**Hand-over note after the customer visit: powered hand rehabilitation glove**

The customer sells home therapy aids online. Its buyers are people with a weak left hand, mostly after a stroke, who need their fingers closed and opened many times a day. It wants a soft powered glove for that hand, and a plain glove with which the healthy right hand can lead the exercise, with no cable between the hands. The wearer must be able to leave any single finger out.

- Volume: 30,000 sets a year, left hand, one size: palms up to 90 x 30 mm, and hands 30 mm smaller in girth.
- Movement: each of the four fingers closes through at least 180 degrees, added over its joints, and opens to within 30 degrees of straight. One stroke of the whole hand takes 10 seconds at most.
- Load: 0.1 kg at each fingertip.
- Mass: 250 g at most on the weak hand; 600 g with whatever stands beside it.
- Anything not worn fits 160 x 100 x 65 mm on a bedside table, connections aside.
- Supply: USB-C, 5 V, 6 W in use, no rechargeable battery. The lead is included.
- Switching off or pulling the lead must free the hand.
- Any button cell is locked away as IEC 62368-1 asks.
- Parcel: 220 x 150 x 120 mm at most, sent in its own carton, and fit to survive a 0.8 m drop. Dead sets and cracked fronts cause most returns, so faults must be found before packing.

The set should sell at about 99 dollars, which leaves 25 dollars for works cost.

The maker moulds small plastic goods and has its own sewing room. It has no two-colour press, and its needles reach most seams only while the cloth lies open.

The designer's answer:

## What a weak finger asks for

The hardest case is the knuckle of a straight finger with 0.1 kg at its tip. With the tip about 100 mm away, that is 0.1 x 9.81 x 0.1 = 0.098 N m. The drive must push both ways, because a weak hand often cannot open itself. It must also follow joints whose exact place I don't know.

## Air or cables

| Question | Chosen | Loses, and why |
|---|---|---|
| Drive | Air bellows on the back of each finger | Five gearmotors of about 30 g take 150 g of the 250 g allowed on the hand. In the table box they need pull cables set to each wearer. |
| Air source | One pump in a table box, turned round by valves | A second pump for suction adds 71 g; two reversing valves weigh 32 g. |
| Leaving a finger out | A hand valve for each finger | Five more solenoids at 0.22 A add 5.5 W to a set that already uses about that. They also cost more than moulded cocks. |
| Right hand to box | Radio sender with a coin cell | A cable is ruled out by the brief. |

The 25 dollar aim favours the same choices: one pump, one hose and no wires in the glove.

## A bellows that curls a finger

Each bellows lies with its axis 11.5 mm above the cloth. Under pressure it lengthens much more than the cloth below, so the finger curls; suction straightens it. Folds are 20 mm across and necks 11.6 mm. Groups of four folds alternate with clipped necks: seven groups on the index, middle and ring fingers, six on the little finger and five on the thumb.

Each bellows is blown in one piece, in the curve of a relaxed hand, so there is no joint to leak between inlet and tip. Three fingers share a shape, so three moulds serve five fingers. The fold wall is 0.5 mm. The necks are blown to 0.9 mm so that suction does not flatten them.

At 70 kPa on an effective 179 mm², the thrust is 0.07 x 179 = 12.5 N. On a thick hand the knuckle closes 52 degrees about a joint 25.5 mm below the axis. That is 23 mm over 12 folds, or 1.9 mm each. At an estimated 1.7 N/mm, the folds take 3.3 N. What remains acts 12.5 mm from the middle of the cloth: 9.25 x 12.5 = about 116 N mm.

| Joint | Load asks, N m | Drive gives at the end of its weaker stroke, N m |
|---|---|---|
| Long finger, knuckle | 0.098 | 0.116 |
| Long finger, middle joint (tip 50 mm away) | 0.049 | 0.103 |
| Long finger, end joint (25 mm) | 0.025 | 0.113 |
| Little finger, knuckle / other joints | below the long finger's | 0.116 / 0.113 |
| Thumb, knuckle (60 mm) / end joint | 0.059 / 0.025 | 0.116 / 0.113 |

There is no reducer and no bearing: the wearer's joints are the hinges. The thumb's base is sewn to a soft flap that swings with the ball of the thumb.

## Holding it to cloth, with a needle that needs room

Base blocks, clip feet and tip caps are sewn on first, while the cloth is open. The five bellows then snap in under 27 separate clips. A one-piece clip would stand in the presser foot's way. A strap round the hand holds the bellows' roots down, and it can be drawn 40 mm tighter than its loosest setting.

## Manifold and finger valves

One hose feeds a 67 x 31 mm manifold on the back of the hand. Pressure lifts its lid with about 107 N (0.07 N/mm² x 1,530 mm²), so three ribs tie lid to floor. Each valve is a three-way cock: a plug with a 2.2 mm passage in a silicone liner. A plain shut-off valve would hold a finger that was shut under pressure until its lever was turned, even with the power off. So the plug has a 2 mm side passage, which joins a shut finger to a 1.6 mm hole in the barrel. A single stop lug lets the plug go in one way only. Levers 26.6 mm long at 18.6 mm pitch are easy to turn, but two shut neighbours meet at 77 degrees. The port is closed from about 50 degrees, so this is acceptable. On the plug's 2.8 mm radius the finger's port takes 25 degrees to each side and the side passage 21. The side passage therefore opens the finger to the room at 90 - 25 - 21 = 44 degrees, before the port closes, and no place of the lever traps air. The straight passage takes 23 degrees to each side. It meets the liner's hole to the room at 90 - 25 - 23 = 42 degrees, but leaves the manifold's port only at 25 + 23 = 48, so a lever left between the two lets the whole glove leak.

## The box: one pump, both directions

The bought pump gives 3 L/min and stalls at +100 and -65 kPa. Two three-port solenoids swap its inlet and outlet. A third opens the glove to the room whenever it has no current. A sensor stops the pump at +70 or -55 kPa; a relief valve backs it up at +90 and -60 kPa.

Pump and three valves draw 0.35 + 3 x 0.22 = 1.01 A, or 5.1 W. The electronics bring that to about 5.5 W.

The pump lies on its side under the main board, which keeps the box at 140 x 80 x 55 mm. The front lens sits 0.5 mm below its rim, so a flat blow lands on the rim.

## Materials and processes at 30,000 sets

| Pieces | Material | Process and what it asks |
|---|---|---|
| Bellows | Blow-moulding TPE, 85 Shore A (entered as LDPE) | Blow moulding; parison thickness programmed along its length |
| Clips, feet, base blocks, tip caps | PP | Injection moulding along the bellows' axis; 810,000 clips a year, hooks without slides |
| Manifold and lid, valve bodies, tub, rim, air socket, light guide, sender case and lid | ABS | Injection moulding with draft; slides for side ports |
| Valve levers, hose plug, inlet fittings | Acetal | Injection moulding; pins or slides for the bores |
| Valve liners, sender key | Silicone | Moulded separately, as there is no two-colour press |
| Lens | Smoked acrylic | Injection moulding, gate hidden by the rim |
| Glove cloth | Faced neoprene, 1 to 2 mm | Die-cut and sewn; palm pocket and thumb stall shaped over forms |
| Carton | Corrugated card | Die-cut, creased, folded |

Pump, solenoids, relief valve, sensor, hoses, ferrules, rings, screws and USB lead are bought.

## Hoses and leads

About a metre of 6 x 3.5 mm silicone hose joins box and glove. Short lengths of the same tube run to the fingers, and a loop feeds the thumb's valve. In the box, five two-wire leads end in plugs. They are long enough for the top to be lifted off and unplugged.

## Assembly and service

1. Sew the cuff, panels, feet, blocks, caps and pockets.
2. Crimp each inlet fitting into its bellows and leak-test it on the bench. Then fit bellows, rings and clips.
3. Add finger tubes, manifold with valves, strap and hose.
4. Fill the tub from above and close it with four screws from below.
5. Put the sender in the right-hand glove's pocket, cycle the set, inspect its lens for cracks, and pack it.

The sender slides out of its pocket for a new cell. Its lid hooks in at one end and is locked by a captive screw.

## Check against the brief

| Target | Verdict |
|---|---|
| 180 degrees closed, within 30 of straight | Met by calculation: 203 degrees on the little finger, 253 on the others; about 22 remain when open |
| 0.1 kg at each fingertip | To be tested. The load alone leaves the knuckle 0.018 N m, which the finger's own weight or stiff muscles can use up. The weight of finger and glove must be added to the sum before release; if it takes more, the folds need a larger area |
| 10 s stroke | To be tested. Joint speeds are rated for a 4 s stroke, but five full bellows of about 30 cm³ at 70 kPa hold 255 cm³ of free air: 5 s at free flow, and the pump slows as pressure rises. Its flow curve is needed to work out both strokes, opening at -55 kPa included |
| 250 g on the hand, 600 g in all | Met by estimate: 220 g and 500 g |
| 160 x 100 x 65 mm | Met: 140 x 80 x 55 mm |
| 5 V, 6 W | About 5.5 W at the pump's rated current. It draws more as pressure rises, so the peak is to be tested. A stalled motor's 1 A would make it (1 + 0.66) x 5 = 8.3 W before the electronics: the pump's driver must limit the current, which isn't in the model yet. No rechargeable battery; the lead is included |
| Off or unplugged frees the hand | Met by calculation: without current the third solenoid opens the glove to the room. A finger whose lever stands beyond 44 degrees is open to the room through its own cock; any other empties with the glove |
| Any finger left out | Met: each of the five has its own cock, closed from about 50 degrees, and even two shut neighbours turn to 77 |
| Hand sizes | Met for girth, with 40 mm of strap adjustment against the 30 mm asked; finger fit to be tested |
| Button cell | Tool-locked lid with captive screw; compliance to be tested |
| Parcel size | Met: 190 x 133 x 105 mm against 220 x 150 x 120 mm. The glove, doubled at its cuff, lies on the box |
| 0.8 m drop | To be tested; the side walls are double |
| Faults found before packing | To be tested: a bench leak test and final cycling are planned, and a cracked front still has to be looked for, at step 5 |
| 25 dollars | Not costed: bought parts, mouldings and sewing must be priced before tooling; one pump, hand valves and three bellows moulds serve it |

These weak spots stay open:

- The fold crests may blow too thin if the parison is badly programmed, and their life is untested. Crests must be measured on cut samples, and the customer asked how many strokes they must last.
- The solenoids must be a high-pressure version, which the supplier has to confirm.
- The levers have no detent and rely on the liner's grip. One left between 42 and 48 degrees lets the whole glove leak, which can weaken or slow the other fingers. They need a detent at open and at shut, which the model lacks.
- There is no emergency stop beyond the power key and the supply plug. Whether that is enough is a question for the customer, not yet answered.

design.py (build123d, millimetres) builds the pieces and their assembly, and ends with product, the parts list, where each made piece names the folder of its shop programs. Its other words: bodies: what moves as one, the first standing still; joins: how the copies of a body hold; joints: a tree, each at 0 in the pose drawn; stops: copies that meet at the end of a range; cables: drawn only; order: each copy with the way it comes from, and how far; show: about six seconds of the product at work; beside: lies by the product; slings: cloth or cord fast to two bodies; yearly: how many are made in a year; spec: the ratings, loads, sizes and flows of such a product; drives: what moves each axis; tools: tool points with their payload. Part 1 of 3:

FILE: design.py
"""Pneumatic hand rehabilitation set, left hand, plug-in: powered glove, pump box, mirror glove, lead and carton."""

from collections import namedtuple
from math import acos, atan2, cos, degrees, hypot, pi, radians, sin, tan

from build123d import *


DRAFT = 0.6
NEOPRENE, STRETCH, TAPE = 2, 1.5, 1  # thicknesses of cloth
THREAD, BINDING_W = 0.4, 5  # how far a seam stands proud; width of an edge binding
BACK, FLIP = Rot(0, 0, 180), Rot(180, 0, 0)

# Actuators. A station is the middle of a neck: y along the bellows, z away from the finger.
FOLD_R, NECK_R, INLET_R = 10, 5.8, 5.1
CREST, GROOVE = 0.9, 0.25  # outer radii of a fold's crest and root
SKIN = 0.5  # wall of the folds and of the calibrated inlet
NECK_WALL = 0.9  # the necks are blown thicker, so that suction does not flatten them
FOLDS = 4  # in each group
AXIS_H = 11.5  # axis of the bellows above the cloth
NECK_L = 6
BUTTON_D, BUTTON_HEAD_D, BUTTON_L, BUTTONHOLE_D = 8.6, 9.8, 1.5, 8.8  # the closed end of a bellows is buttoned through its cap
SPIGOT, SPIGOT_L, SPIGOT_FLANGE = (6.6, 9.3, 9.6), 7, (10.6, 1)  # bore, root and ribs of the inlet fitting: they stretch the inlet by 4 %
FERRULE, FERRULE_L = (10.1, 10.6), 6  # as crimped
SHANK_D, SHANK_HOLE_D, NIPPLE_L = 5, 5.2, 8.5  # the fitting passes through its base block
SHANK_GROOVE, SHANK_RING = (4, 0.8), (9, 0.7)  # for a DIN 6799 ring of size 4
# bend and pitch of a group; pitch and flank angle of a fold; the wearer's joint: how far along it lies, and how deep under the cloth on a slim hand
Section = namedtuple("Section", "groups bend pitch fold flank joint depth")
# Each finger has one bellows, blown whole in the curve of a relaxed hand, with no joint from inlet to tip.
# It is drawn as a stretch for each of the wearer's joints; the stretches run into each other in the middle of a clip
SECTIONS = {
    "Knuckle bellows": Section(3, 9.5, 24.5, 3.9, 12, 42, 9),
    "Little knuckle bellows": Section(2, 12, 25, 4, 12, 22, 5),
    "Thumb knuckle bellows": Section(3, 9, 22.5, 3.4, 8, 38, 7.5),
    "Middle bellows": Section(2, 18, 23.5, 3.6, 8, 28.5, 4),
    "Tip bellows": Section(2, 21, 22, 3.4, 6, 17, 4),
}
CLIP_W, CLIP_L, CLIP_TOP, CLIP_LEG = 15.6, 8.8, 8, 7
CLIP_FLUTES, FLUTE_R = 10.6, 0.5  # two shallow flutes along its top, this far apart
JAW, HOOK, HOOK_Z, BEAD = 6.1, 1.2, -5.4, 0.45  # JAW: half the gap between a clip's legs; BEAD: it snaps over the neck
FOOT_W, FOOT_L, FLANGE_L, FLANGE_T = 21, 7.8, 10, 1.2
BLOCK_W, BLOCK_REAR, BLOCK_FRONT, BLOCK_TOP, BLOCK_WALL = 19, -13, 4, 9.6, 1.8
TAB_L = 6  # of a base block's sole, out from under its roof and behind its wall, where a needle reaches it
SOLE_T, GUSSET, NEEDLE_GROOVE, SEAM_INSET = 1.5, (1.5, 6.5), (1.6, 0.35), 2.2
FOLD_ROOM = 0.55  # a base block's sole is hollowed under the first folds
CAP_R, CAP_END, CAP_SOLE_L, HOOD_L, HOOD_T = 8.5, 3.5, 12, 4, 1.3
CAP_BACK = 5  # a cap's sole touches the curled cloth this far behind the last station

# The back of the hand rises toward the knuckles and falls toward the thumb.
CUFF = Pos(-120, 2, 37.5) * Rot(16, 0, 0) * Rot(0, 6, 0)
HAND_T = 30  # cuff and strap are drawn closed on a hand of 90 x 30
PALM = CUFF * Pos(0, 0, -HAND_T)
RISE = 2.5  # of an actuator's root from the cuff
LEFT_WALL = Pos(-157, 10, 0) * Rot(0, 0, 95.5)  # outer face of a cuff flap: y points out
RIGHT_WALL = Pos(-52.6, 36.7, 0) * Rot(0, 0, -109.5)
WEB_WALL = Pos(-63, 85, 0) * Rot(0, 0, -90)  # the hand strap goes down here, between thumb and index
SHOULDER_R, FLAP_R, THUMB_Z = 7, 6, 19
Finger = namedtuple("Finger", "root sections knuckle middle")  # root: x, y, heading; half widths of the cloth, left and right
FINGERS = {
    "little": Finger((-29.5, 51, 4.5), ("Little knuckle bellows", "Middle bellows", "Tip bellows"), ((10.5, 11.6), (11.5, 12.8)), ((14.5, 12.2), (13.5, 13))),
    "ring": Finger((-7.5, 55.5, 1.5), ("Knuckle bellows", "Middle bellows", "Tip bellows"), ((11.3, 12.9), (14.6, 13.8)), ((15.3, 13), (15, 15))),
    "middle": Finger((17, 60.5, -2), ("Knuckle bellows", "Middle bellows", "Tip bellows"), ((12.9, 11.9), (14, 14.5)), ((15.5, 16), (17, 17))),
    "index": Finger((37.5, 52.5, -7.5), ("Knuckle bellows", "Middle bellows", "Tip bellows"), ((11, 11.5), (13.6, 17)), ((15, 17.5), (16, 16))),
    "thumb": Finger((-THUMB_Z, 0, 0), ("Thumb knuckle bellows", "Tip bellows"), ((13, 13), (17, 13)), None),
}
LONG = ("little", "ring", "middle", "index")
KNUCKLE_STRETCHES = {finger.sections[0] for finger in FINGERS.values()}
PANEL_ROOT_W, SEAM_Y = 17, (13, 19)  # a knuckle panel widens from its root between these
SEAT_SEAM_L = 12  # the thumb's block and panel are sewn to the right flap along both edges of the panel's root
SEAM_L, SEAM_BACK = 15, (10, 10, 16)  # a row of overlock stitches, and how far its middle lies from the end of a knuckle, middle and tip length
POCKET_R, POCKET_LEG, POCKET_MOUTH = 13, 2, -13
BAND_AT, BAND_L = 4, 18  # across the seam of knuckle and finger panel, on the first finger bone

# Manifold and hand valves
MANIFOLD = CUFF * Pos(5, -20.3, NEOPRENE) * Rot(0, 0, 1)
MANIFOLD_W, MANIFOLD_L, MANIFOLD_H, MANIFOLD_WALL, MANIFOLD_R = 67, 31, 14, 2.6, (3.2, 11)
LID_INSET, LID_T, LID_BORDER, LABEL_T = 1.1, 2, 2, 0.5
MANIFOLD_FLOOR, MANIFOLD_RIB, RIB_PITCH, DIRECTOR = 2, (13, 2), 17, 0.4  # three ribs tie the lid to the floor
PORT_Z, VALVE_PITCH, REAR_PORTS, REAR_BARB_L = 8, 18.6, (-17, 18.5), 9
BARREL_R, BARREL_Z, SADDLE_W = 5, (-5.7, 6.8), 7
PLUG_D, STUB_D, AIR_D, BARB_D, VALVE_END = 5.6, 4.6, 2.2, 4.6, 12
SIDE_D, BLEED_D = 2, 1.6  # a shut finger is open to the room: side passage in the plug, hole in the barrel
LINER_D, LINER_Z, LINER_KEY = (5.2, 7.4), (-2.9, 2.8), (1.4, 0.4)  # the plug squeezes its wall from 1.1 to 0.9
GLAND_TOP = 4.8  # the liner fills 85 % of the room under the plug's collar
GROOVE_D, GROOVE_Z, RING_D, RING_T = 3.2, (-4.7, -4), 7, 0.6  # for a DIN 6799 ring of size 3.2
LEVER_L, LEVER_W, LEVER_Z, HUB_D = 26.6, 4, (8, 12), 10.2
LUG_W, NOTCH, VALVE_TURN = 2, 2, 90  # the plug's stops
THUMB_VALVE = Pos(-49.8, -7.7, THUMB_Z) * Rot(0, 0, -4) * Rot(0, 90, 0)
TUBE, SWELL_D = (6, 3.5), 6.8  # it swells over a barb
HOSE_PLUG = Pos(-70.6, -51.5, 22) * Rot(0, 0, 195)
GRIP_L, RIB_D, RIBS, STEM_D, STEM_L = 15, 10.4, 5, 5, 12
COIL_AT, COIL_R, COIL_PITCH, COIL_HALF_TURNS = PALM * Pos(14, 30, 3.2), 33, 6.2, 7  # hose stowed in the cuff

# Pump box
BOX = Pos(86, 6, 0)
BOX_W, BOX_L, BOX_H, BOX_R, WALL = 140, 80, 55, 27, 2
TUB_Z, TUB_INSET, TUB_DRAFT, TUB_EDGE = (2, 52), 1.7, 2.5, 5
FLOOR = TUB_Z[0] + WALL
RIM_W, DECK_Z, LENS_T = 5.5, (50.5, 52.5), 2
KEY_X, KEY_PITCH, KEY_D = 48, 18.5, 13
KEYS = [(KEY_X, k * KEY_PITCH) for k in (1, 0, -1)]
DIGIT_W, DIGIT_L, SEGMENT = 34, 56, 4
GUIDE_WALL, GUIDE_H = 1.5, 7.3  # it ends 0.2 under the lens
POSTS, POST_Z = [(x, y) for x in (-57, 57) for y in (-14, 14)], 38
FEET = [(x, y) for x in (-42, 42) for y in (-23, 23)]
BOARD_X, BOARD_L, BOARD_T, BOARD_TOP = (-42, 53), 62, 1.6, 45
BOARD_SCREWS = [(x, y) for x in (-36, 32) for y in (-25, 25)]
HEADERS = [(26, k * 8.5) for k in range(-2, 3)]  # pump, vent valve, supply, suction valve, pressure valve
SENSOR_AT, SENSOR, SENSOR_PORT = (40, -14), (7, 3.5), (3.2, 6.5)  # under the board: its body's width and height, its port's diameter and length
BUZZER_AT, SOUND_Z = (-18, 25.5), 40
BULK_AT, BULK_WINDOW_D = (34, 0), 8  # the deck is open over the board's bulk capacitor
HEADER_H, WIRE_PITCH = 6, 2
PAD = (20, 12, 2)  # foam tape
PUMP_W, PUMP_H, MOTOR_D, MOTOR_END, PUMP_L = 24.3, 40, 24.2, 51, 55
PUMP_PORT_X, PUMP_PORT_Y, PUMP_PORT_PITCH, PUMP_PORT_D = 30.7, 25.45, 9.8, 4
PUMP_AT = Vector(-47, -18.85, FLOOR + PAD[2] + PUMP_W / 2)
SLEEVE_X, SLEEVE_L, SLEEVE_GAP = -9, 18, 50
TIE, TIE_SPAN, TIE_SLOT = (4.8, 1.2), 21, (5.4, 2.4)  # a cable tie holds the motor down in its cradle
COIL = (20, 13, 15)  # solenoid valve
SOLENOID_HEAD, SOLENOID_FRONT, SOLENOID_REAR, SOLENOID_SIDE = 6, 8, -27.5, -10
ROW_Y, ROW_Z = 24.5, FLOOR + PAD[2] + COIL[2] / 2
SOCKET_X, SOCKET_ARM, SOCKET_STEM, SOCKET_FLANGE = 10, 9.5, 14, (14, 3)
SOLENOIDS = [Vector(SOCKET_X - SOCKET_ARM - 1 - SOLENOID_FRONT, ROW_Y, ROW_Z), Vector(SOCKET_X + SOCKET_ARM + 1 - SOLENOID_REAR, ROW_Y, ROW_Z)]
VENT_AT = Vector(27.5, -25, ROW_Z)
BOX_TUBE, SENSOR_TUBE, LINK_L = (6, 3), (5, 2.5), 9.6
USB_AT, USB_BOARD, USB_HOLES = Vector(52.3, 0, 9), (24, 16), [(-1.5, -4.6), (-1.5, 4.6)]
USB_WIRES, USB_SOCKET_H = [(-10, -5), (-10, -2)], 3.2

# Mirror glove: y from the cuff to the fingers
MIRROR = Pos(-153.3, -213, 0)
MIRROR_W, MIRROR_L, MIRROR_H, MIRROR_LIP = 91, 121, 17, 6  # drawn as thick as the hand in it
SIDE_SEAM = 35  # degrees round the edge on the thumb's side
CROTCHES, CROTCH_W, CROTCH_L = (-26.5, -2.5, 22), 6, 21
PILLOW_AT, PILLOW, PILLOW_FLANGE, PILLOW_ROOT = (-2.5, 81), (72, 30.5, 16.5), 2, 1.8
THUMB, THUMB_H = Pos(-0.5, 57) * Rot(0, 0, 54), 16  # a free stall, folded over the palm: its mouth is at y = 0
THUMB_ROOT = [(-17.5, -44, 9), (-1, -47, 14), (13.5, -34, 14), (13, -20, 30)]
THUMB_HOLE = [(-11, -15, 7), (-13.3, -40.5, 6), (-2, -42.8, 9), (9.5, -32.5, 9), (9, -15, 7)]
SENDER = MIRROR * Pos(*PILLOW_AT, MIRROR_H)
SENDER_W, SENDER_L, SENDER_H, SENDER_WALL = 62, 23.6, 12.7, 1.1
SENDER_BOARD, SENDER_DECK = (56, 20.8, 1), 6.9  # the holder for a CR2032 hangs under the board
SENDER_SCREWS, SENDER_POST = [(-24.6, -6), (24.6, 4)], (-24.6, 6)  # the board fits one way only
SWITCHES, SWITCH_H = [(-12, 0), (12, 0)], 1.5  # under the middle and the ring finger
KEY_BAR, KEY_PROUD, KEY_WEB, KEY_RIM = (36, 10), 2, (2.5, 0.5), 1.5
TONGUES, TONGUE_W, TONGUE_L, TONGUE_Z = (-5, 5), 4, 1.2, (2, 3)  # they hook the cell's lid into the case
LID_SCREW, LID_SCREW_Z, LID_SCREW_L, LID_BOSS_D = (25.2, -5), 2.4, 8, 7.4  # a captive M2 screw locks it, as IEC 62368-1 asks of a coin cell's door
HEAD_WELL_D, WASHER_WELL_D, KEEPER, INSERT = 4.4, 5.2, (1.9, 4.6, 0.3), (3, 3)  # the keeper is a washer that grips the thread

# Lead and carton
LEAD_A, LEAD_C, LEAD_D = Pos(-66.8, -142, 4) * Rot(0, 0, 22), Pos(-58.6, -138, 3.2) * Rot(0, 0, -8), 3.6
CARTON = Pos(75.5, -123, 0)
CARTON_W, CARTON_L, CARTON_H, CARD = 190, 133, 105, 1.2  # deep enough for the glove, doubled at its cuff, to lie on the pump box
EAR_L, DUST_L, TUCK_L, LOCK_W, LOCK_Y = 55, 30, 32, 20, 30


# ---------------------------------------------------------------- cloth: flat patterns and their folds

FAR = 800
Fold = namedtuple("Fold", "x y heading angle radius parent", defaults=(None,))  # starts at x, y and runs along heading; angle > 0 is up
Pattern = namedtuple("Pattern", "thickness outline folds holes", defaults=((), ()))  # outline: corners (x, y) or (x, y, radius)


def allowance(fold, thickness):
    return radians(abs(fold.angle)) * (fold.radius + thickness / 2)


def fold_line(fold):
    return Pos(fold.x, fold.y) * Rot(0, 0, fold.heading)


def turned(fold, thickness, share=1.0):
    """Takes the flat cloth to where it lies after this share of the fold."""
    pivot = fold.radius + thickness if fold.angle > 0 else -fold.radius
    bend = Pos(0, 0, pivot) * Rot(fold.angle * share, 0, 0) * Pos(0, -allowance(fold, thickness) * share, -pivot)
    return fold_line(fold) * bend * fold_line(fold).inverse()


def fold_onto(target, flat, radius, thickness, up=False, parent=None):
    """The fold that lays cloth, lying in the frame flat, with its underside on the XY plane of the frame target."""
    plane = Plane(flat.inverse() * target)
    n, way = plane.z_dir, -1 if up else 1
    pivot = radius + thickness if up else -radius
    reach = (plane.origin.dot(n) + pivot * (1 - n.Z)) / hypot(n.X, n.Y) ** 2
    return Fold(n.X * reach, n.Y * reach, degrees(atan2(-n.X * way, n.Y * way)), -way * degrees(acos(n.Z)), radius, parent)


def wall_face(wall, out=0.0):
    return wall * Pos(0, out, 0) * Rot(-90, 0, 0)


def outline(corners):
    with BuildSketch(mode=Mode.PRIVATE) as sketch:
        Polygon(*[c[:2] for c in corners], align=None)
        for x, y, *radius in corners:
            if radius:
                fillet(sketch.vertices().sort_by_distance((x, y, 0))[0], radius[0])
    face = sketch.face()
    return face if face.normal_at().Z > 0 else -face


def rolled(zone, fold, thickness):
    """The part of a pattern that lies in a fold, as solids from corner to corner of its outline."""
    flat, length, hair = fold_line(fold).inverse() * zone, allowance(fold, thickness), 1e-5
    marks, steps = sorted(v.Y for v in flat.vertices()), 8 if abs(fold.angle) <= 180 else 16
    for y0, y1 in ((a, b) for a, b in zip(marks, marks[1:]) if b - a > 10 * hair):
        sections = []
        for k in range(steps + 1):
            y = y0 + (y1 - y0) * (1 - cos(k * pi / steps)) / 2
            inside = min(max(y, y0 + hair), y1 - hair)
            xs = [v.X for v in flat.intersect(Edge.make_line((-FAR, inside), (FAR, inside))).vertices()]
            corners = [(min(xs), y, 0), (max(xs), y, 0), (max(xs), y, thickness), (min(xs), y, thickness)]
            sections.append(turned(fold, thickness, y / length) * fold_line(fold) * Wire.make_polygon(corners))
        yield Solid.make_loft(sections)


def cloth(pattern):
    """A flat pattern with its folds made."""
    t, blank = pattern.thickness, outline(pattern.outline)
    for hole in pattern.holes:
        blank -= outline(hole)
    flats, frames, solids = {None: blank}, {None: Location()}, []
    for k, fold in enumerate(pattern.folds):
        length, rest = allowance(fold, t), flats[fold.parent]
        band = lambda y0, y1: fold_line(fold) * Pos(0, (y0 + y1) / 2) * Face.make_rect(FAR, y1 - y0)
        solids += [frames[fold.parent] * s for s in rolled((rest & band(0, length)).face(), fold, t)]
        flats[k], frames[k] = rest & band(length, FAR), frames[fold.parent] * turned(fold, t)
        flats[fold.parent] = rest - band(0, FAR)
    for k, flat in flats.items():
        solids += [frames[k] * Solid.extrude(face, (0, 0, t)) for face in (flat.faces() if flat else []) if face.area > 0.5]
    return solids[0].fuse(*solids[1:], tol=0.002).solid() if len(solids) > 1 else solids[0]


def rectangle(x0, y0, x1, y1, radius=0):
    return [(x, y, radius) if radius else (x, y) for x, y in ((x0, y0), (x1, y0), (x1, y1), (x0, y1))]


def arc_radius(section):
    return section.pitch / radians(section.bend)


def along(section, distance):
    """From the first station of a section to a place on its axis."""
    r = arc_radius(section)
    return Pos(0, 0, -r) * Rot(-degrees(distance / r), 0, 0) * Pos(0, 0, r)


def finger_fold(section):
    return Fold(0, 0, 0, -section.groups * section.bend, arc_radius(section) - AXIS_H - NEOPRENE)


CUFF_ARCH = Fold(-16, 55, 94, -2, 30)
LITTLE_FACET = CUFF * turned(CUFF_ARCH, NEOPRENE)
CUFF_LEFT = fold_onto(wall_face(LEFT_WALL, -2 * NEOPRENE), LITTLE_FACET, SHOULDER_R, NEOPRENE, parent=0)
CUFF_RIGHT = fold_onto(wall_face(RIGHT_WALL, -2 * NEOPRENE), CUFF, SHOULDER_R, NEOPRENE)
STRAP = CUFF * Pos(0, 8, 13.6) * Rot(10, 0, 0)  # it lies on the finger tubes
STRAP_LANDING = CUFF * Pos(0, 0, NEOPRENE + STRETCH + TAPE)
STRAP_RAMP = fold_onto(STRAP_LANDING * Pos(48, 8, 0) * Rot(0, 0, -14) * Rot(0, 42, 0), STRAP, 4, STRETCH)
STRAP_END = fold_onto(STRAP_LANDING, STRAP * turned(STRAP_RAMP, STRETCH), 3, STRETCH, up=True, parent=1)
PATCH = STRAP_LANDING * Pos(56, 7, -TAPE) * Rot(0, 0, -22)
THUMB_STRAP = CUFF * Pos(0, 0, NEOPRENE)
WEB = CUFF * Pos(0, 0, NEOPRENE + STRETCH)


def stations(name):
    """The frames of a finger's necks, from its base block to its tip cap."""
    x, y, heading = FINGERS[name].root
    seat = {"little": LITTLE_FACET * Pos(0, 0, NEOPRENE), "thumb": wall_face(RIGHT_WALL) * Rot(0, 0, 90)}.get(name, CUFF * Pos(0, 0, NEOPRENE))
    frames = [seat * Pos(x, y, NEOPRENE + AXIS_H) * Rot(0, 0, heading) * Rot(RISE, 0, 0)]
    for section in map(SECTIONS.get, FINGERS[name].sections):
        frames += [frames[-1] * along(section, (k + 1) * section.pitch) for k in range(section.groups)]
    return frames


STATIONS = {name: stations(name) for name in FINGERS}
UNDER = Pos(0, 0, -AXIS_H - NEOPRENE)  # from a station to the underside of its cloth


def first_station(name, k):
    return sum(SECTIONS[s].groups for s in FINGERS[name].sections[:k])


def section_frame(name, k):
    return STATIONS[name][first_station(name, k % len(FINGERS[name].sections))]


# The blue back of each finger is sewn from one panel for each joint
def knuckle_panel(name):
    fold, ((left, right), (end_left, end_right)) = finger_fold(SECTIONS[FINGERS[name].sections[0]]), FINGERS[name].knuckle
    end, half = allowance(fold, NEOPRENE), PANEL_ROOT_W / 2
    side = lambda s, a, b: [(s * half, BLOCK_REAR - TAB_L), (s * half, SEAM_Y[0]), (s * a, SEAM_Y[1]), (s * b, end)]
    return Pattern(NEOPRENE, side(1, right, end_right) + side(-1, left, end_left)[::-1], [fold])


def middle_panel(name):
    fold = finger_fold(SECTIONS["Middle bellows"])
    end, widths = allowance(fold, NEOPRENE), (FINGERS[name].knuckle[1], *FINGERS[name].middle)
    side = lambda k: [((2 * k - 1) * w[k], end * n / 2) for n, w in enumerate(widths)]
    return Pattern(NEOPRENE, side(1) + side(0)[::-1], [fold])


def tip_panel():
    fold = finger_fold(SECTIONS["Tip bellows"])
    end = allowance(fold, NEOPRENE) + CAP_END + 1.5
    return Pattern(NEOPRENE, [(-POCKET_R, 0), (POCKET_R, 0), (POCKET_R, end, 9), (-POCKET_R, end, 9)], [fold])


POCKET_FOLD = Fold(0, 0, -90, 180, POCKET_R - STRETCH)
POCKET_GIRTH = allowance(POCKET_FOLD, STRETCH)
POCKET_PLACE = UNDER * Pos(-POCKET_R, 0, -POCKET_LEG) * Rot(0, 90, 0)


def finger_pocket():
    """Palm side of the last two finger bones: its edge follows the curl of the panels. The panels stretch as the hand closes, so the fingertip stays home in it."""
    half = [(-0.5, POCKET_MOUTH), (-POCKET_LEG, -5), (-POCKET_LEG, 7), (1, 17.5), (7, 27.5, 30), (14, 33.5, 10)]
    return Pattern(STRETCH, [(POCKET_GIRTH - x, *rest) for x, *rest in half] + half[::-1], [POCKET_FOLD])


def finger_band():
    """Holds the actuator down on the first finger bone. A cross slit parts it from the pocket, at the middle joint."""
    half = [(-POCKET_LEG, -BAND_L / 2), (-POCKET_LEG, BAND_L / 2), (POCKET_GIRTH / 2, BAND_L / 2 - 3.5, 30)]
    return Pattern(STRETCH, [(POCKET_GIRTH - x, y) for x, y in half[:2]] + half[::-1], [POCKET_FOLD])


def cuff():
    corners = [(-44, -6), (-21, -4), (-21, -34, 6), (25, -34, 4), (31, -19), (57, -22), (82, 47), (52, 73), (30, 76), (17, 81), (0, 78), (-14, 75), (-52, 69)]
    return Pattern(NEOPRENE, corners, [CUFF_ARCH, CUFF_LEFT, CUFF_RIGHT])


def lining():
    return Pattern(TAPE, [(-25, 20), (46, 20), (59, 55, 4), (48, 70, 10), (17, 77, 20), (-29, 69, 4)], [CUFF_ARCH._replace(radius=CUFF_ARCH.radius - TAPE)])


INNER_FLAP, OUTER_FLAP = PALM * Pos(0, 0, -NEOPRENE), PALM * Pos(0, 0, -2 * NEOPRENE - TAPE)


# The short outer flap is drawn along the loop face of the long one.
def left_flap():
    return Pattern(NEOPRENE, [(-55, -9), (-25, -21), (10, -6, 12), (10, 46, 12), (-32, 58), (-59, 63)], [fold_onto(wall_face(LEFT_WALL) * FLIP, OUTER_FLAP, FLAP_R, NEOPRENE, up=True)])


def right_flap():
    return Pattern(NEOPRENE, [(72, -29), (97, 42), (68, 48), (-20, 42, 12), (-20, -16, 12), (50, -4.9), (62, -14)], [fold_onto(wall_face(RIGHT_WALL) * FLIP, INNER_FLAP, FLAP_R, NEOPRENE, up=True)])


STRAP_SIDE = fold_onto(wall_face(LEFT_WALL), STRAP, 9, STRETCH)
ON_SIDE = STRAP * turned(STRAP_SIDE, STRETCH)
STRAP_PALM = fold_onto(OUTER_FLAP * FLIP, ON_SIDE, FLAP_R + NEOPRENE, STRETCH, parent=0)
ON_PALM = ON_SIDE * turned(STRAP_PALM, STRETCH)
STRAP_WEB = fold_onto(wall_face(WEB_WALL, -STRETCH), ON_PALM, 12, STRETCH, parent=3)
ON_WEB = ON_PALM * turned(STRAP_WEB, STRETCH)
STRAP_ROOT = fold_onto(WEB * FLIP, ON_WEB, STRETCH, STRETCH, up=True, parent=4)


def hand_strap():
    """Its root is lapped under the thumb web. From there across the palm, round the edge of the hand and over its back: it holds the actuators' roots down."""
    back = [(-27, 4.2, 80), (10, 1, 150), (37, -1.5), (62, -13.5, 6), (74, -5, 4), (71, 4.5, 4), (37, 18.5), (2, 24, 100), (-29, 24.8, 40)]
    palm = [(-215, 22.5, 20), (-241, 13.5), (-234.5, -4.5), (-212, 2.5, 20)]
    return Pattern(STRETCH, back + palm, [STRAP_SIDE, STRAP_RAMP, STRAP_END, STRAP_PALM, STRAP_WEB, STRAP_ROOT])


def thumb_strap():
    shoulder = CUFF_RIGHT._replace(angle=-14, radius=SHOULDER_R + NEOPRENE)
    return Pattern(STRETCH, [(40.5, 31.5), (40.5, 16), (47, 2), (60, 0), (66, 13), (76, 41), (83, 64), (58, 71), (49, 50), (46, 31.5)], [shoulder])


def thumb_web():
    side = fold_onto(STATIONS["thumb"][2] * Pos(0, 0, -AXIS_H), WEB, 7, STRETCH)
    return Pattern(STRETCH, [(53, 70), (63, 70.5), (97.5, 62), (101.5, 76.5), (80, 90, 10), (71, 94), (54.5, 100)], [side])


def hook_patch():
    """Drawn at the loosest setting. Thumb strap, cuff and right flap have loop faces, so the strap can be drawn 40 further round the hand."""
    ramp = STRAP * turned(STRAP_RAMP, STRETCH) * Pos(0, 0, -TAPE)
    return Pattern(TAPE, rectangle(-22, -7.5, 8, 9.5, 3), [fold_onto(ramp, PATCH, STRAP_END.radius + STRETCH, TAPE, up=True)])


def cuff_hook():
    return Pattern(TAPE, rectangle(-19, -2, 5, 36, 3))


def lid_outline(inset):
    w, l, (front, rear) = MANIFOLD_W / 2 - inset, MANIFOLD_L / 2 - inset, MANIFOLD_R
    return [(-w, -l, rear - inset), (w, -l, rear - inset), (w, l, max(front - inset, 0.6)), (-w, l, max(front - inset, 0.6))]


def label():
    return Pattern(LABEL_T, lid_outline(LID_INSET + LID_BORDER + 0.15))


def foam_pad():
    return Pattern(PAD[2], rectangle(-PAD[0] / 2, -PAD[1] / 2, PAD[0] / 2, PAD[1] / 2, 1))


def motor_sleeve():
    fold = Fold(0, 0, 0, 360 - SLEEVE_GAP, MOTOR_D / 2)
    return Pattern(PAD[2], rectangle(-SLEEVE_L / 2, 0, SLEEVE_L / 2, allowance(fold, PAD[2])), [fold])


def finger_slots(top):
    slot, bottom = CROTCH_W / 2, MIRROR_L - CROTCH_L
    side = lambda x, s: [(x + s * 9, top), (x + s * slot, MIRROR_L - 1.5), (x + s * slot, bottom, slot - 0.1)]
    return [corner for x in CROTCHES[::-1] for corner in side(x, 1) + side(x, -1)[::-1]]


def mirror_palm():
    r = MIRROR_H / 2 - STRETCH
    folds = [Fold(s * (MIRROR_W - MIRROR_H) / 2, 0, -90 * s, -180, r) for s in (1, -1)]
    edge = (MIRROR_W - MIRROR_H) / 2 + allowance(folds[0], STRETCH) + MIRROR_LIP
    thumb_hole = [(*tuple((THUMB * Pos(x, y)).position)[:2], radius) for x, y, radius in THUMB_HOLE]
    return Pattern(STRETCH, [(-edge, 0), (edge, 0), (edge, MIRROR_L), *finger_slots(MIRROR_L), (-edge, MIRROR_L)], folds, [thumb_hole])


def mirror_back():
    half = (MIRROR_W - MIRROR_H) / 2
    return Pattern(STRETCH, [(-half, 0), (half, 0), (half, MIRROR_L), *finger_slots(MIRROR_L), (-half, MIRROR_L)], holes=[rectangle(-14, 36, 14, 68, 10)])


def thumb_gusset():
    """The underside of the thumb stall. Only the rim of its hole is sewn to the palm, so the stall stands up from there."""
    return Pattern(STRETCH, [(-13.3, 0), *THUMB_ROOT, (11.2, 0, 4)], holes=[THUMB_HOLE])


def mirror_tab():  # closes the back
    return Pattern(STRETCH, [(-30, 6), (29, 6, 12), (29, 42, 12), (-30, 42)])


def fourchette():
    fold, leg = Fold(0, 0, 0, 180, CROTCH_W / 2 - STRETCH), CROTCH_L - CROTCH_W / 2 - 1.5
    return Pattern(STRETCH, rectangle(0, -leg, MIRROR_H - STRETCH, allowance(fold, STRETCH) + leg), [fold])


def binding():
    folds = [Fold(s * (MIRROR_W - MIRROR_H) / 2, 0, -90 * s, -90, MIRROR_H / 2) for s in (1, -1)]
    edge = (MIRROR_W - MIRROR_H) / 2 + allowance(folds[0], TAPE) + 1.5
    return Pattern(TAPE, rectangle(-edge, 0, edge, BINDING_W), folds)


def carton():
    """A roll-end mailer: the side walls roll over the ears of front and back, and lock in slots of the floor. The lid has two dust flaps and a tuck."""
    r = CARD
    x, y, quarter = CARTON_W / 2 - 2 * r, CARTON_L / 2 - 2 * r, radians(90) * (r + CARD / 2)
    wall, ear_x, lid_x, side_y = CARTON_H - 4 * r, x - 1.5 * r, x - 4 * r - 0.3, y - 1
    roll, lid_start = x + quarter + wall, y + quarter + wall
    side_end, tuck = roll + 2 * quarter + wall + r - 0.2, lid_start + quarter + 2 * y - CARD - 0.3
    folds = [Fold(0, y, 0, 90, r), Fold(0, -y, 180, 90, r), Fold(0, -lid_start, 180, 90, r, 1), Fold(0, -tuck, 180, 90, r, 2)]
    for s in (1, -1):
        side = len(folds)
        folds += [Fold(s * x, 0, -90 * s, 90, r), Fold(s * roll, 0, -90 * s, 180, r, side), Fold(s * lid_x, 0, -90 * s, 90, r, 2)]
        folds += [Fold(s * ear_x, 0, -90 * s, 90, r, parent) for parent in (0, 1)]
    low, high, dust = y + quarter + 1, lid_start - 1, (4 - tuck, -lid_start - quarter - 2)
    ear = [(ear_x, side_y), (ear_x, low), (ear_x + EAR_L, low, 4), (ear_x + EAR_L, high, 4), (ear_x, high)]
    lock = lambda at: [(side_end, at - LOCK_W / 2), (side_end + CARD + 0.2, at - LOCK_W / 2 + 1), (side_end + CARD + 0.2, at + LOCK_W / 2 - 1), (side_end, at + LOCK_W / 2)]
    lid = [(lid_x, -tuck - TUCK_L, 12), (lid_x, dust[0]), (lid_x + DUST_L, dust[0], 12), (lid_x + DUST_L, dust[1], 12), (lid_x, dust[1]), (lid_x, -high)]
    back = [(c[0], -c[1], *c[2:]) for c in ear[:0:-1] if c != (ear_x, high)]
    half = [*lid, *back, (ear_x, -side_y), (side_end, -side_y), *lock(-LOCK_Y), *lock(LOCK_Y), (side_end, side_y), *ear, (ear_x, lid_start + 2 * r)]
    slots = [rectangle(at - 1.6, k - LOCK_W / 2 - 0.5, at + 1.6, k + LOCK_W / 2 + 0.5) for at in (x - 2.5, 2.5 - x) for k in (-LOCK_Y, LOCK_Y)]
    return Pattern(CARD, half + [(-c[0], *c[1:]) for c in half[::-1]], folds, slots)


PATTERNS = {
    **{f"{name.title()} knuckle panel": knuckle_panel(name) for name in FINGERS},
    **{f"{name.title()} finger panel": middle_panel(name) for name in LONG},
    "Tip panel": tip_panel(), "Finger pocket": finger_pocket(), "Finger band": finger_band(),
    "Cuff": cuff(), "Lining": lining(), "Left flap": left_flap(), "Right flap": right_flap(), "Cuff hook": cuff_hook(),
    "Hand strap": hand_strap(), "Thumb strap": thumb_strap(), "Thumb web": thumb_web(), "Hook patch": hook_patch(),
    "Label": label(), "Foam pad": foam_pad(), "Motor sleeve": motor_sleeve(),
    "Mirror palm": mirror_palm(), "Mirror back": mirror_back(), "Mirror tab": mirror_tab(), "Fourchette": fourchette(), "Binding": binding(),
    "Thumb gusset": thumb_gusset(), "Carton": carton(),
}


def make_die_cut(name):
    with BuildPart() as part:
        add(cloth(PATTERNS[name]))
    return part.part


def make_flap_binding(name):
    """Tape round the free edge of a flap. Only its outer leg is drawn"""
    pattern = PATTERNS[name]
    with BuildPart() as part:
        with BuildSketch():
            add(outline(pattern.outline))
            offset(amount=-BINDING_W, kind=Kind.INTERSECTION, mode=Mode.SUBTRACT)
        extrude(amount=-THREAD)
        split(bisect_by=Plane(fold_line(pattern.folds[0]) * Rot(90, 0, 0)))
    return part.part


def make_lock_stitch(length, height=THREAD):
    with BuildPart() as part:
        Box(0.6, length, height, align=(Align.CENTER, Align.MIN, Align.MIN))
    return part.part


def make_box_stitch():
    with BuildPart() as part:
        with BuildSketch():
            RectangleRounded(12.5, 11.5, 0.8)
            RectangleRounded(11.3, 10.3, 0.3, mode=Mode.SUBTRACT)
        extrude(amount=THREAD)
    return part.part


def make_zigzag_seam():
    points = [(1.3 * (-1) ** k, 2.2 * k) for k in range(11)]
    with BuildPart() as part:
        with BuildSketch():
            Polygon(*[(x + 0.45, y) for x, y in points], *[(x - 0.45, y) for x, y in points[::-1]], align=None)
        extrude(amount=THREAD, dir=(0, 0, 1))
    return part.part


def make_edge_seam():
    """Overlock stitches along the edge of a finger's panel; the middle of the row touches the curled cloth."""
    r, points = arc_radius(SECTIONS["Middle bellows"]) - AXIS_H, [(0.7 * (-1) ** k, k - SEAM_L / 2) for k in range(SEAM_L + 1)]
    with BuildPart() as part:
        with BuildSketch():
            Polygon(*[(x + 0.45, y) for x, y in points], *[(x - 0.45, y) for x, y in points[::-1]], align=None)
        extrude(amount=1, both=True)
        with BuildSketch(Plane.YZ):
            with Locations((0, -r)):
                Circle(r + THREAD)
                Circle(r, mode=Mode.SUBTRACT)
        extrude(amount=2, both=True, mode=Mode.INTERSECT)
    return part.part


def make_pocket_seam():
    with BuildPart() as part:
        with BuildSketch():
            Rectangle(PILLOW[0] - 1.2, PILLOW[1] - 1.2)
            with Locations((-1, 0)):
                Rectangle(PILLOW[0] - 0.4, PILLOW[1] - 2.4, mode=Mode.SUBTRACT)
        extrude(amount=THREAD)
    return part.part


def panel_name(name, k):
    return "Tip panel" if k == len(FINGERS[name].sections) - 1 else f"{name.title()} {('knuckle', 'finger')[k]} panel"


def edge_seam(name, k, side):
    """Where a row of overlock stitches lies, on the left or right edge of a panel."""
    kind = FINGERS[name].sections[k]
    section, edge = SECTIONS[kind], sorted((y, x) for x, y, *_ in PATTERNS[panel_name(name, k)].outline if x * side > 0)
    at = section.groups * section.pitch - SEAM_BACK[2 if kind == "Tip bellows" else k]
    y = at * (1 - (AXIS_H + NEOPRENE / 2) / arc_radius(section))
    (y0, x0), (y1, x1) = next((a, b) for a, b in zip(edge, edge[1:]) if b[0] > y)
    slope = (x1 - x0) / (y1 - y0)
    return section_frame(name, k) * along(section, at) * Pos(x0 + slope * (y - y0) - side * 1.3, 0, -AXIS_H) * Rot(0, 0, -degrees(atan2(slope, 1)))


EDGE_SEAMS = [(name, k, side) for name, finger in FINGERS.items() for k in range(len(finger.sections)) for side in (-1, 1)]


# ---------------------------------------------------------------- actuators

def turned_y(profile):
    """A solid of revolution about Y, from corners (r, y)."""
    return Solid.revolve(outline(profile), 360, Axis.Y)


def turned_z(profile):
    return Rot(90, 0, 0) * turned_y(profile)


def rod(d, y0, y1):
    return Solid.make_cylinder(d / 2, y1 - y0, Plane((0, y0, 0), x_dir=(1, 0, 0), z_dir=(0, 1, 0)))


def cored(d, y0, y1):
    """A bore with draft, d across at y1, where its pin draws out."""
    return turned_y([(0, y0), (d / 2 - abs(y1 - y0) * tan(radians(DRAFT)), y0), (d / 2, y1), (0, y1)])


def fold_edges(section, inset):
    """One fold at this depth in the wall, from the bottom of one root to the next."""
    flank, crest, groove = radians(section.flank), CREST - inset, GROOVE + inset
    high, low = FOLD_R - CREST, NECK_R + GROOVE  # centres of the arcs
    half = (CREST + GROOVE) / cos(flank) + (high - low) * tan(flank)
    corners = [(low - groove, half), (low - groove * sin(flank), half - groove * cos(flank)), (high + crest * sin(flank), crest * cos(flank))]
    a, b, c, d, e, f = [(r, -y) for r, y in corners] + corners[::-1]
    return [Edge.make_tangent_arc(a, (0, 1), b), Edge.make_line(b, c), Edge.make_three_point_arc(c, (high + crest, 0), d), Edge.make_line(d, e), Edge.make_tangent_arc(e, Vector(e) - Vector(d), f)]


def polyline(corners):
    return [Edge.make_line(a, b) for a, b in zip(corners, corners[1:])]


def button(bore):
    """Corners (r, y) from the last neck to its shoulder on the cap at y = 0, through the cap and over the head behind it."""
    stem, head, under, end = BUTTON_D / 2, BUTTON_HEAD_D / 2, BLOCK_WALL + 0.1, BLOCK_WALL + BUTTON_L
    if bore:
        return [(NECK_R - SKIN, -2), (NECK_R - NECK_WALL, -NECK_WALL), (stem - 0.4, -0.8), (stem - 0.8, 0), (stem - 0.8, end - 0.8)]
    return [(NECK_R, -2), (NECK_R, -0.5), (NECK_R - 0.5, 0), (stem, 0), (stem, under), (head, under), (head, under + 0.5), (head - 0.9, end)]


CAP_FACE = CAP_BACK + CAP_END - BLOCK_WALL
CAP = along(SECTIONS["Tip bellows"], -CAP_BACK)  # from the last station
BLOCK_FACE = BLOCK_REAR + BLOCK_WALL
MOUTH = BLOCK_FACE + SPIGOT_FLANGE[1]  # of a bellows


def bellows_body(kind, course=along, bore=False, past=0):
    """A stretch as the solid of its outside or its bore: turned folds and necks, joined along a course. past lengthens the open ends."""
    section, wall = SECTIONS[kind], SKIN if bore else 0
    neck_r = NECK_R - (NECK_WALL if bore else 0)
    neck = lambda y0, y1: polyline([(neck_r, y0), (neck_r, y1)])
    inlet = polyline([(INLET_R - wall, MOUTH - past), (INLET_R - wall, 0), (NECK_R - wall, NECK_L / 2)])
    station, rows, first = Location(), [], (section.pitch - (FOLDS - 1) * section.fold) / 2
    for _ in range(section.groups):
        rows.append((station, neck(-NECK_L / 2, NECK_L / 2) if rows else inlet if kind in KNUCKLE_STRETCHES else neck(-past, NECK_L / 2)))
        rows += [(station * course(section, first + n * section.fold), fold_edges(section, wall)) for n in range(FOLDS)]
        station = station * course(section, section.pitch)
    if kind == "Tip bellows":
        rows.append((station * course(section, -CAP_BACK) * Pos(0, CAP_FACE, 0), polyline(button(bore))))
    else:
        rows.append((station, neck(-NECK_L / 2, past)))
    faces, rings = [], []
    for frame, edges in rows:
        faces += [frame * Face.revolve(edge, 360, Axis.Y) for edge in edges]
        rings += [frame * Pos(0, at.Y, 0) * Edge.make_circle(at.X, Plane.XZ) for at in (edges[0] @ 0, edges[-1] @ 1)]
    faces += [Face.make_surface_from_curves(a, b) for a, b in zip(rings[1::2], rings[2::2])]
    return Solid(Shell(faces + [Face(Wire([ring])) for ring in (rings[0], rings[-1])])).fix()


def make_bellows(kind):
    with BuildPart() as part:
        add(bellows_body(kind))
        add(bellows_body(kind, bore=True, past=1), mode=Mode.SUBTRACT)
    return part.part


SHANK_RING_Y = BLOCK_REAR - 0.1
NIPPLE_ROOT, NIPPLE_END = SHANK_RING_Y - SHANK_GROOVE[1] - 1, BLOCK_REAR - NIPPLE_L


def make_inlet_fitting():
    """A ribbed spigot for the bellows, a flange on the block's wall, a shank through it with a groove for the ring, and a barb for the finger's tube."""
    (bore, root, crest), flange, shank, groove = (d / 2 for d in SPIGOT), SPIGOT_FLANGE[0] / 2, SHANK_D / 2, SHANK_GROOVE[0] / 2
    end, behind = MOUTH + SPIGOT_L, SHANK_RING_Y - SHANK_GROOVE[1]
    spigot = [(root, MOUTH), (root, end - 5.2), (crest, end - 5), (root, end - 2.8), (crest, end - 2.6), (root - 0.3, end)]
    collar = [(shank, NIPPLE_ROOT), (shank, behind), (groove, behind), (groove, SHANK_RING_Y), (shank, SHANK_RING_Y), (shank, BLOCK_FACE), (flange, BLOCK_FACE), (flange, MOUTH)]
    with BuildPart() as part:
        add(turned_y([(0, NIPPLE_ROOT), *collar, *spigot, (0, end)]))
        add(BACK * barb(-NIPPLE_ROOT, -NIPPLE_END))
        add([cored(2 * bore, MOUTH + 0.5, end), BACK * cored(AIR_D + 0.2, -MOUTH - 0.5, -NIPPLE_END)], mode=Mode.SUBTRACT)
    return part.part


def make_ferrule():
    with BuildPart() as part:
        add(rod(FERRULE[1], 0, FERRULE_L))
        add(rod(FERRULE[0], 0, FERRULE_L), mode=Mode.SUBTRACT)
    return part.part


def make_clip():
    tip = JAW - 0.1 - HOOK
    with BuildPart() as part:
        with BuildSketch(Plane.XZ) as profile:
            with Locations((0, (CLIP_TOP - CLIP_LEG) / 2)):
                Rectangle(CLIP_W, CLIP_TOP + CLIP_LEG)
            fillet(profile.vertices().group_by(Axis.Y)[-1], 1.6)
            with Locations((0, CLIP_TOP + FLUTE_R / 2)), GridLocations(CLIP_FLUTES, 1, 2, 1):
                Circle(FLUTE_R, mode=Mode.SUBTRACT)
            Circle(NECK_R - 0.05, mode=Mode.SUBTRACT)
            jaw = [(NECK_R - BEAD, 0), (NECK_R - BEAD, -2.4), (JAW, -3.5), (JAW, HOOK_Z), (tip, HOOK_Z), (tip, HOOK_Z - 0.5), (JAW - 0.1, -CLIP_LEG)]
            Polygon(*[(-x, z) for x, z in jaw], *jaw[::-1], align=None, mode=Mode.SUBTRACT)
        extrude(amount=CLIP_L / 2, both=True, taper=DRAFT)
    return part.part


def needle_grooves(apart, level):
    """Two thin lines along a sole, for its rows of stitches."""
    width, depth = NEEDLE_GROOVE
    groove = outline([(-width / 2 - depth, depth), (depth - width / 2, -depth), (width / 2 - depth, -depth), (width / 2 + depth, depth)])
    return [Pos(x, level) * groove for x in (-apart / 2, apart / 2)]


def make_clip_foot():
    """Sewn on before the clip is fitted, so the presser foot has the whole flange."""
    sole, head, waist = -AXIS_H, JAW - 0.1, JAW - 0.2 - HOOK
    side = [(waist + 0.8, sole + 0.3), (waist + 0.8, sole + FLANGE_T), (waist, sole + FLANGE_T + 0.8), (waist, HOOK_Z), (head, HOOK_Z), (head, HOOK_Z + 0.5), (waist + 0.3, -3.2), (waist - 1, -3.2)]
    with BuildPart() as part:
        with BuildSketch(Plane.XZ):
            Polygon(*side, *[(-x, z) for x, z in side[::-1]], align=None)
            Circle(NECK_R, mode=Mode.SUBTRACT)
        extrude(amount=FOOT_L / 2, both=True, taper=DRAFT)
        with BuildSketch(Plane.XZ):  # sewing flange
            with Locations((0, sole + FLANGE_T / 2)):
                RectangleRounded(FOOT_W, FLANGE_T, 0.4)
            add(needle_grooves(FOOT_W - 2 * SEAM_INSET, sole + FLANGE_T), mode=Mode.SUBTRACT)
        extrude(amount=FLANGE_L / 2, both=True, taper=DRAFT)
        with BuildSketch(Plane.XZ):  # cored to even the walls
            with Locations((0, sole + 2.8)):
                RectangleRounded(2 * waist - 3, 2.8, 0.8)
        extrude(amount=FLANGE_L / 2, both=True, taper=-DRAFT, mode=Mode.SUBTRACT)
    return part.part


def sewing_sole(wall, width, length, high=GUSSET[1]):
    """Runs from a wall along the cloth: a web with two needle grooves, between two gussets."""
    thick, draft = GUSSET[0], length * tan(radians(DRAFT))
    with BuildPart(mode=Mode.PRIVATE) as sole:
        with BuildSketch(wall):
            with Locations((0, SOLE_T / 2 - AXIS_H)):
                Rectangle(width, SOLE_T)
            add(needle_grooves(width - 2 * (thick + SEAM_INSET + 1), SOLE_T - AXIS_H), mode=Mode.SUBTRACT)
        extrude(amount=length, taper=DRAFT)
        for x in (thick - width, width - thick):
            ends = [wall * Pos(x / 2, -AXIS_H, z) * outline(rectangle(d - thick / 2, d, thick / 2 - d, h)) for z, d, h in ((0, 0, high), (length, draft, SOLE_T))]
            loft(ends)
    return sole.part


def wall_hole(wall, d):
    """Through a wall, with a lead-in on the side of the bellows."""
    r = d / 2
    return wall.location * turned_z([(0, 0), (r + 0.4, 0), (r, -0.4), (r, -BLOCK_WALL), (0, -BLOCK_WALL)])


def make_base_block():
    face, depth = Plane((0, BLOCK_FACE, 0), x_dir=(-1, 0, 0), z_dir=(0, 1, 0)), BLOCK_FRONT - BLOCK_FACE
    with BuildPart() as part:
        with BuildSketch(face) as wall:
            with Locations((0, (BLOCK_TOP - AXIS_H) / 2)):
                Rectangle(BLOCK_W, BLOCK_TOP + AXIS_H)
            fillet(wall.vertices().group_by(Axis.Y)[-1], 0.7)
        extrude(amount=-BLOCK_WALL)
        fillet(part.edges().group_by(Axis.Y)[0].filter_by_position(Axis.Z, BLOCK_TOP - 0.5, BLOCK_TOP), 0.6)
        with BuildSketch(face):  # roof
            with Locations((0, BLOCK_TOP - BLOCK_WALL / 2)):
                RectangleRounded(BLOCK_W, BLOCK_WALL, 0.7)
        extrude(amount=depth, taper=DRAFT)
        add(sewing_sole(face, BLOCK_W, depth + TAB_L))
        add(sewing_sole(Plane.XZ.offset(-BLOCK_REAR), BLOCK_W - 1.2, TAB_L, 2 * SOLE_T))
        add([wall_hole(face, SHANK_HOLE_D), cored(2 * (FOLD_R + FOLD_ROOM), BLOCK_FRONT + 0.5, BLOCK_FRONT + TAB_L + 0.5)], mode=Mode.SUBTRACT)
    return part.part

def make_tip_cap():
    face = Plane.XZ.offset(-CAP_FACE)
    with BuildPart() as part:
        with BuildSketch(face):
            Circle(CAP_R)
            with Locations((0, -AXIS_H / 2)):
                Rectangle(2 * CAP_R, AXIS_H)
        extrude(amount=-BLOCK_WALL)
        fillet(part.edges().group_by(Axis.Y)[-1], 0.8)
        with BuildSketch(face):  # hood
            Circle(CAP_R)
            Circle(CAP_R - HOOD_T, mode=Mode.SUBTRACT)
            split(bisect_by=Plane.XZ, keep=Keep.BOTTOM)
        extrude(amount=HOOD_L, taper=DRAFT)
        add(sewing_sole(face, 2 * CAP_R, CAP_SOLE_L))
        add(wall_hole(face, BUTTONHOLE_D), mode=Mode.SUBTRACT)
    return part.part


# ---------------------------------------------------------------- manifold, valves and hoses

def barb(start, end, d=BARB_D):
    """A hose barb along Y, with a plain root."""
    return turned_y([(0, start), (d / 2, start), (d / 2, end - 4.5), (d / 2 - 0.25, end - 4.2), (d / 2 - 0.25, end - 3), (d / 2, end - 3), (d / 2 - 0.25, end), (0, end)])


VALVE_X = [(k - 1.5) * VALVE_PITCH for k in range(4)]
VALVES = [MANIFOLD * Pos(x, MANIFOLD_L / 2 + BARREL_R + 0.2, PORT_Z) for x in VALVE_X] + [THUMB_VALVE]
REAR_BARBS = [Pos(x, -MANIFOLD_L / 2, PORT_Z) * Rot(0, 0, 180) for x in REAR_PORTS]
LEDGE_Z = MANIFOLD_H - LID_T - DIRECTOR


def manifold_room():
    with BuildPart(mode=Mode.PRIVATE) as room:
        extrude(Pos(0, 0, MANIFOLD_H) * outline(lid_outline(MANIFOLD_WALL + 0.2)), MANIFOLD_FLOOR - MANIFOLD_H, taper=DRAFT)
        with BuildSketch(Plane.XY.offset(LEDGE_Z)):
            with GridLocations(RIB_PITCH, 1, 3, 1):
                SlotOverall(*MANIFOLD_RIB)
        extrude(amount=-MANIFOLD_H, taper=-DRAFT, mode=Mode.SUBTRACT)
        extrude(Pos(0, 0, MANIFOLD_H) * outline(lid_outline(LID_INSET)), LEDGE_Z - MANIFOLD_H)
    return room.part


def weld_bead(height):
    """Along the ledge and the ribs, standing on z = 0: a ridge with flanks at 45 degrees."""
    middle = (LID_INSET + MANIFOLD_WALL) / 2 + 0.2
    with BuildPart(mode=Mode.PRIVATE) as bead:
        extrude(outline(lid_outline(middle - height - 0.05)), height, taper=45)
        extrude(outline(lid_outline(middle + height + 0.05)), height, taper=-45, mode=Mode.SUBTRACT)
        with BuildSketch():
            with GridLocations(RIB_PITCH, 1, 3, 1):
                SlotOverall(MANIFOLD_RIB[0] - 1, 2 * height + 0.1)
        extrude(amount=height, taper=45)
    return bead.part


def make_manifold():
    with BuildPart() as part:
        extrude(Pos(0, 0, PORT_Z) * outline(lid_outline(0)), MANIFOLD_H - PORT_Z, taper=DRAFT)
        extrude(Pos(0, 0, PORT_Z) * outline(lid_outline(0)), -PORT_Z, taper=DRAFT)
        fillet(part.edges().group_by(Axis.Z)[0], 1.5)
        add([place * barb(-1, REAR_BARB_L) for place in REAR_BARBS])
        with BuildSketch(Plane.XY.offset(PORT_Z)):  # a saddle for each valve's barrel
            with Locations([(x, MANIFOLD_L / 2) for x in VALVE_X]):
                Rectangle(SADDLE_W, 2.4)
                with Locations((0, BARREL_R + 0.2)):
                    Circle(BARREL_R + 0.05, mode=Mode.SUBTRACT)
        extrude(amount=SADDLE_W / 2, both=True, taper=DRAFT)
        add(manifold_room(), mode=Mode.SUBTRACT)
        add(Pos(0, 0, LEDGE_Z) * weld_bead(DIRECTOR))  # energy director
        add([place * cored(AIR_D + 0.05, -3.5, REAR_BARB_L) for place in REAR_BARBS], mode=Mode.SUBTRACT)
        add([Pos(x, MANIFOLD_L / 2, PORT_Z) * rod(BARB_D + 0.1, -3.5, 2) for x in VALVE_X], mode=Mode.SUBTRACT)
    return part.part


def make_manifold_lid():
    """Its underside is flat. It is drawn on the crest of the energy director, which the weld melts down by 0.3 to a film over ledge and ribs"""
    with BuildPart() as part:
        extrude(outline(lid_outline(LID_INSET + 0.05)), LID_T + LABEL_T)
        chamfer(part.edges().group_by(Axis.Z)[0], 0.3)
        extrude(Pos(0, 0, LID_T) * outline(lid_outline(LID_INSET + LID_BORDER)), LABEL_T, mode=Mode.SUBTRACT)
    return part.part


def liner_key(plane):
    width, depth = LINER_KEY
    return plane.location * Pos(LINER_D[1] / 2, 0) * Face.make_rect(2 * depth, width)


def valve_bore():
    """The seat for the liner, drafted and with its key, over the hole for the plug's stub."""
    low, high, r, stub = LINER_Z[0], BARREL_Z[1], LINER_D[1] / 2, STUB_D / 2 + 0.1
    slope = (high - low) * tan(radians(DRAFT))
    bore = turned_z([(0, GROOVE_Z[1]), (stub, GROOVE_Z[1]), (stub, low), (r - slope / 2, low), (r + slope / 2, high), (0, high)])
    return bore - Solid.extrude_taper(liner_key(Plane.XY.offset(low)), (0, 0, LINER_Z[1] - low - 0.5), DRAFT)


def make_valve_body():
    with BuildPart() as part:
        for z in BARREL_Z:
            with BuildSketch():
                Circle(BARREL_R)
            extrude(amount=z, taper=DRAFT)
        add([Rot(0, 0, a) * barb(3.5, VALVE_END) for a in (0, 180)])
        add(valve_bore(), mode=Mode.SUBTRACT)
        add(rod(AIR_D, -VALVE_END, VALVE_END), mode=Mode.SUBTRACT)
        add(BACK * ALONG_X * rod(BLEED_D, LINER_D[1] / 2 - 1, BARREL_R + 1), mode=Mode.SUBTRACT)
        with BuildSketch(Plane.XY.offset(BARREL_Z[0])):  # the ring is pushed in through this recess
            with Locations((0, BARREL_R)):
                SlotCenterToCenter(2 * BARREL_R, RING_D + 0.4, rotation=90)
        extrude(amount=GROOVE_Z[1] + 0.1 - BARREL_Z[0], mode=Mode.SUBTRACT)
        with BuildSketch(Plane.XY.offset(BARREL_Z[1])):  # the plug's lug runs in this notch: there is one, so the plug fits one way only
            Polygon((LUG_W / 2, -LUG_W / 2), (LUG_W / 2, 8), (-8, 8), (-8, -LUG_W / 2), align=None)
        extrude(amount=NOTCH, dir=(0, 0, -1), mode=Mode.SUBTRACT)
    return part.part


def make_valve_liner():
    """Greased inside. It seals round the plug, and its grip keeps the lever where it is put: 3 N or more at the lever's end."""
    (inner, outer), (low, high) = (d / 2 for d in LINER_D), LINER_Z
    with BuildPart() as part:
        add(turned_z([(inner, low), (outer, low), (outer, high), (inner + 0.3, high), (inner, high - 0.5)]))
        extrude(liner_key(Plane.XY.offset(low)), high - low, mode=Mode.SUBTRACT)
        add(rod(AIR_D + 0.2, -BARREL_R, BARREL_R), mode=Mode.SUBTRACT)
        add(BACK * ALONG_X * rod(AIR_D + 0.2, 0, BARREL_R), mode=Mode.SUBTRACT)
    return part.part


def make_valve_lever():
    """Open along the tube, shut from 50 degrees on. Neighbours that are shut together meet at 77 degrees.
    From 44 degrees on, the side passage opens the finger to the room."""
    plug, stub, collar, end = PLUG_D / 2, STUB_D / 2, LINER_D[1] / 2 - 0.1, BARREL_Z[0] + 0.1
    foot, shoulder = LINER_Z[0] + 0.1, GLAND_TOP
    groove = [(stub, GROOVE_Z[0]), (GROOVE_D / 2, GROOVE_Z[0]), (GROOVE_D / 2, GROOVE_Z[1]), (stub, GROOVE_Z[1])]
    with BuildPart() as part:
        with BuildSketch(Plane.XY.offset(LEVER_Z[0])) as plan:
            SlotOverall(LEVER_L, LEVER_W, rotation=90)
            Circle(HUB_D / 2)
            fillet([v for v in plan.vertices() if abs(v.Y) < HUB_D / 2 and abs(v.X) < LEVER_W], 2)
        extrude(amount=LEVER_Z[1] - LEVER_Z[0], taper=1)
        fillet(part.edges().group_by(Axis.Z)[-1], 0.5)
        add(turned_z([(0, end), (stub, end), *groove, (stub, foot), (plug - 0.2, foot), (plug, foot + 0.5), (plug, shoulder), (collar, shoulder), (collar, LEVER_Z[0]), (0, LEVER_Z[0])]))
        with BuildSketch(Plane.XY.offset(LEVER_Z[0])):
            Rectangle(LUG_W, BARREL_R - 0.1, align=(Align.CENTER, Align.MIN))
        extrude(amount=BARREL_Z[1] - NOTCH + 0.25 - LEVER_Z[0])
        add(rod(AIR_D, -BARREL_R, BARREL_R), mode=Mode.SUBTRACT)
        add(ALONG_X * rod(SIDE_D, 0, BARREL_R), mode=Mode.SUBTRACT)
        add(turned_z([(0, 2.4), (1.6, 2.4), (2.1, LEVER_Z[1]), (0, LEVER_Z[1])]), mode=Mode.SUBTRACT)
    return part.part


def make_retaining_ring(groove_d, outer_d, thickness):
    """DIN 6799"""
    throat = 0.42 * groove_d
    with BuildPart() as part:
        with BuildSketch():
            Circle(outer_d / 2)
            Circle(groove_d / 2, mode=Mode.SUBTRACT)
            jaw = [(0, throat), (0.8 * groove_d, throat), (outer_d / 2 + 0.5, throat + 0.15)]
            Polygon(*[(x, -y) for x, y in jaw], *jaw[::-1], align=None, mode=Mode.SUBTRACT)
        extrude(amount=thickness)
    return part.part


def make_hose_plug():
    pitch = GRIP_L / RIBS
    ribs = [c for k in range(RIBS) for c in ((3.3, k * pitch), (RIB_D / 2, k * pitch + 0.1, 0.5), (RIB_D / 2, k * pitch + 1.5, 0.5), (3.3, k * pitch + 1.6))]
    end = GRIP_L + STEM_L
    with BuildPart() as part:
        add(turned_y([(0, 0), *ribs, (3.3, GRIP_L), (STEM_D / 2, GRIP_L), (STEM_D / 2, end - 1), (STEM_D / 2 - 0.4, end), (0, end)]))
        add(Rot(0, 0, 180) * barb(0, REAR_BARB_L))
        add(turned_y([(0, -REAR_BARB_L), (1.22, -REAR_BARB_L), (1.05, 9), (1.22, end), (0, end)]), mode=Mode.SUBTRACT)
    return part.part


def point(frame, y=0.0):
    return (frame * Pos(0, y, 0)).position


def heading(frame):
    return Plane(frame).y_dir


def swelling(end, along_barb):
    """Where the end of a tube is stretched over a barb."""
    length, r = along_barb.length, TUBE[0] / 2
    return Plane(end, z_dir=along_barb).location * turned_z([(r - 0.5, 0), (SWELL_D / 2, 0), (SWELL_D / 2, length - 2), (r - 0.1, length - 0.2), (r - 0.5, length - 0.2)])


def hose(path, size):
    start = Plane(path[0] @ 0, z_dir=path[0] % 0)
    walls = [Solid.sweep(Face(Wire.make_circle(d / 2, start)), Wire(path)).faces() for d in size]
    rims = [[f.outer_wire() for f in wall.filter_by(GeomType.PLANE).sort_by_distance(start.origin)] for wall in walls]
    faces = [f for wall in walls for f in wall if f.geom_type != GeomType.PLANE] + [Face(outer, [inner]) for outer, inner in zip(*rims)]
    with BuildPart() as part:
        add(Solid(Shell(faces)))
        if size == TUBE:
            add([swelling(a, b - a) for a, b in ((path[0] @ 0, path[0] @ 1), (path[-1] @ 1, path[-1] @ 0))])
    return part.part


def hose_path(a, grip_a, b, grip_b, via=()):
    """From one barb to another: each frame's y points off its barb, and a grip is the stretch of y that the tube covers."""
    start, end = point(a, grip_a[1]), point(b, grip_b[1])
    handle = 0.39 * (end - start).length  # gives the widest bend between two ends
    if via:
        run = Edge.make_spline([start, *map(Vector, via), end], [heading(a), -heading(b)], scale=False)
    else:
        run = Edge.make_bezier(start, start + heading(a) * handle, end + heading(b) * handle, end)
    return [Edge.make_line(point(a, grip_a[0]), start), run, Edge.make_line(end, point(b, grip_b[0]))]
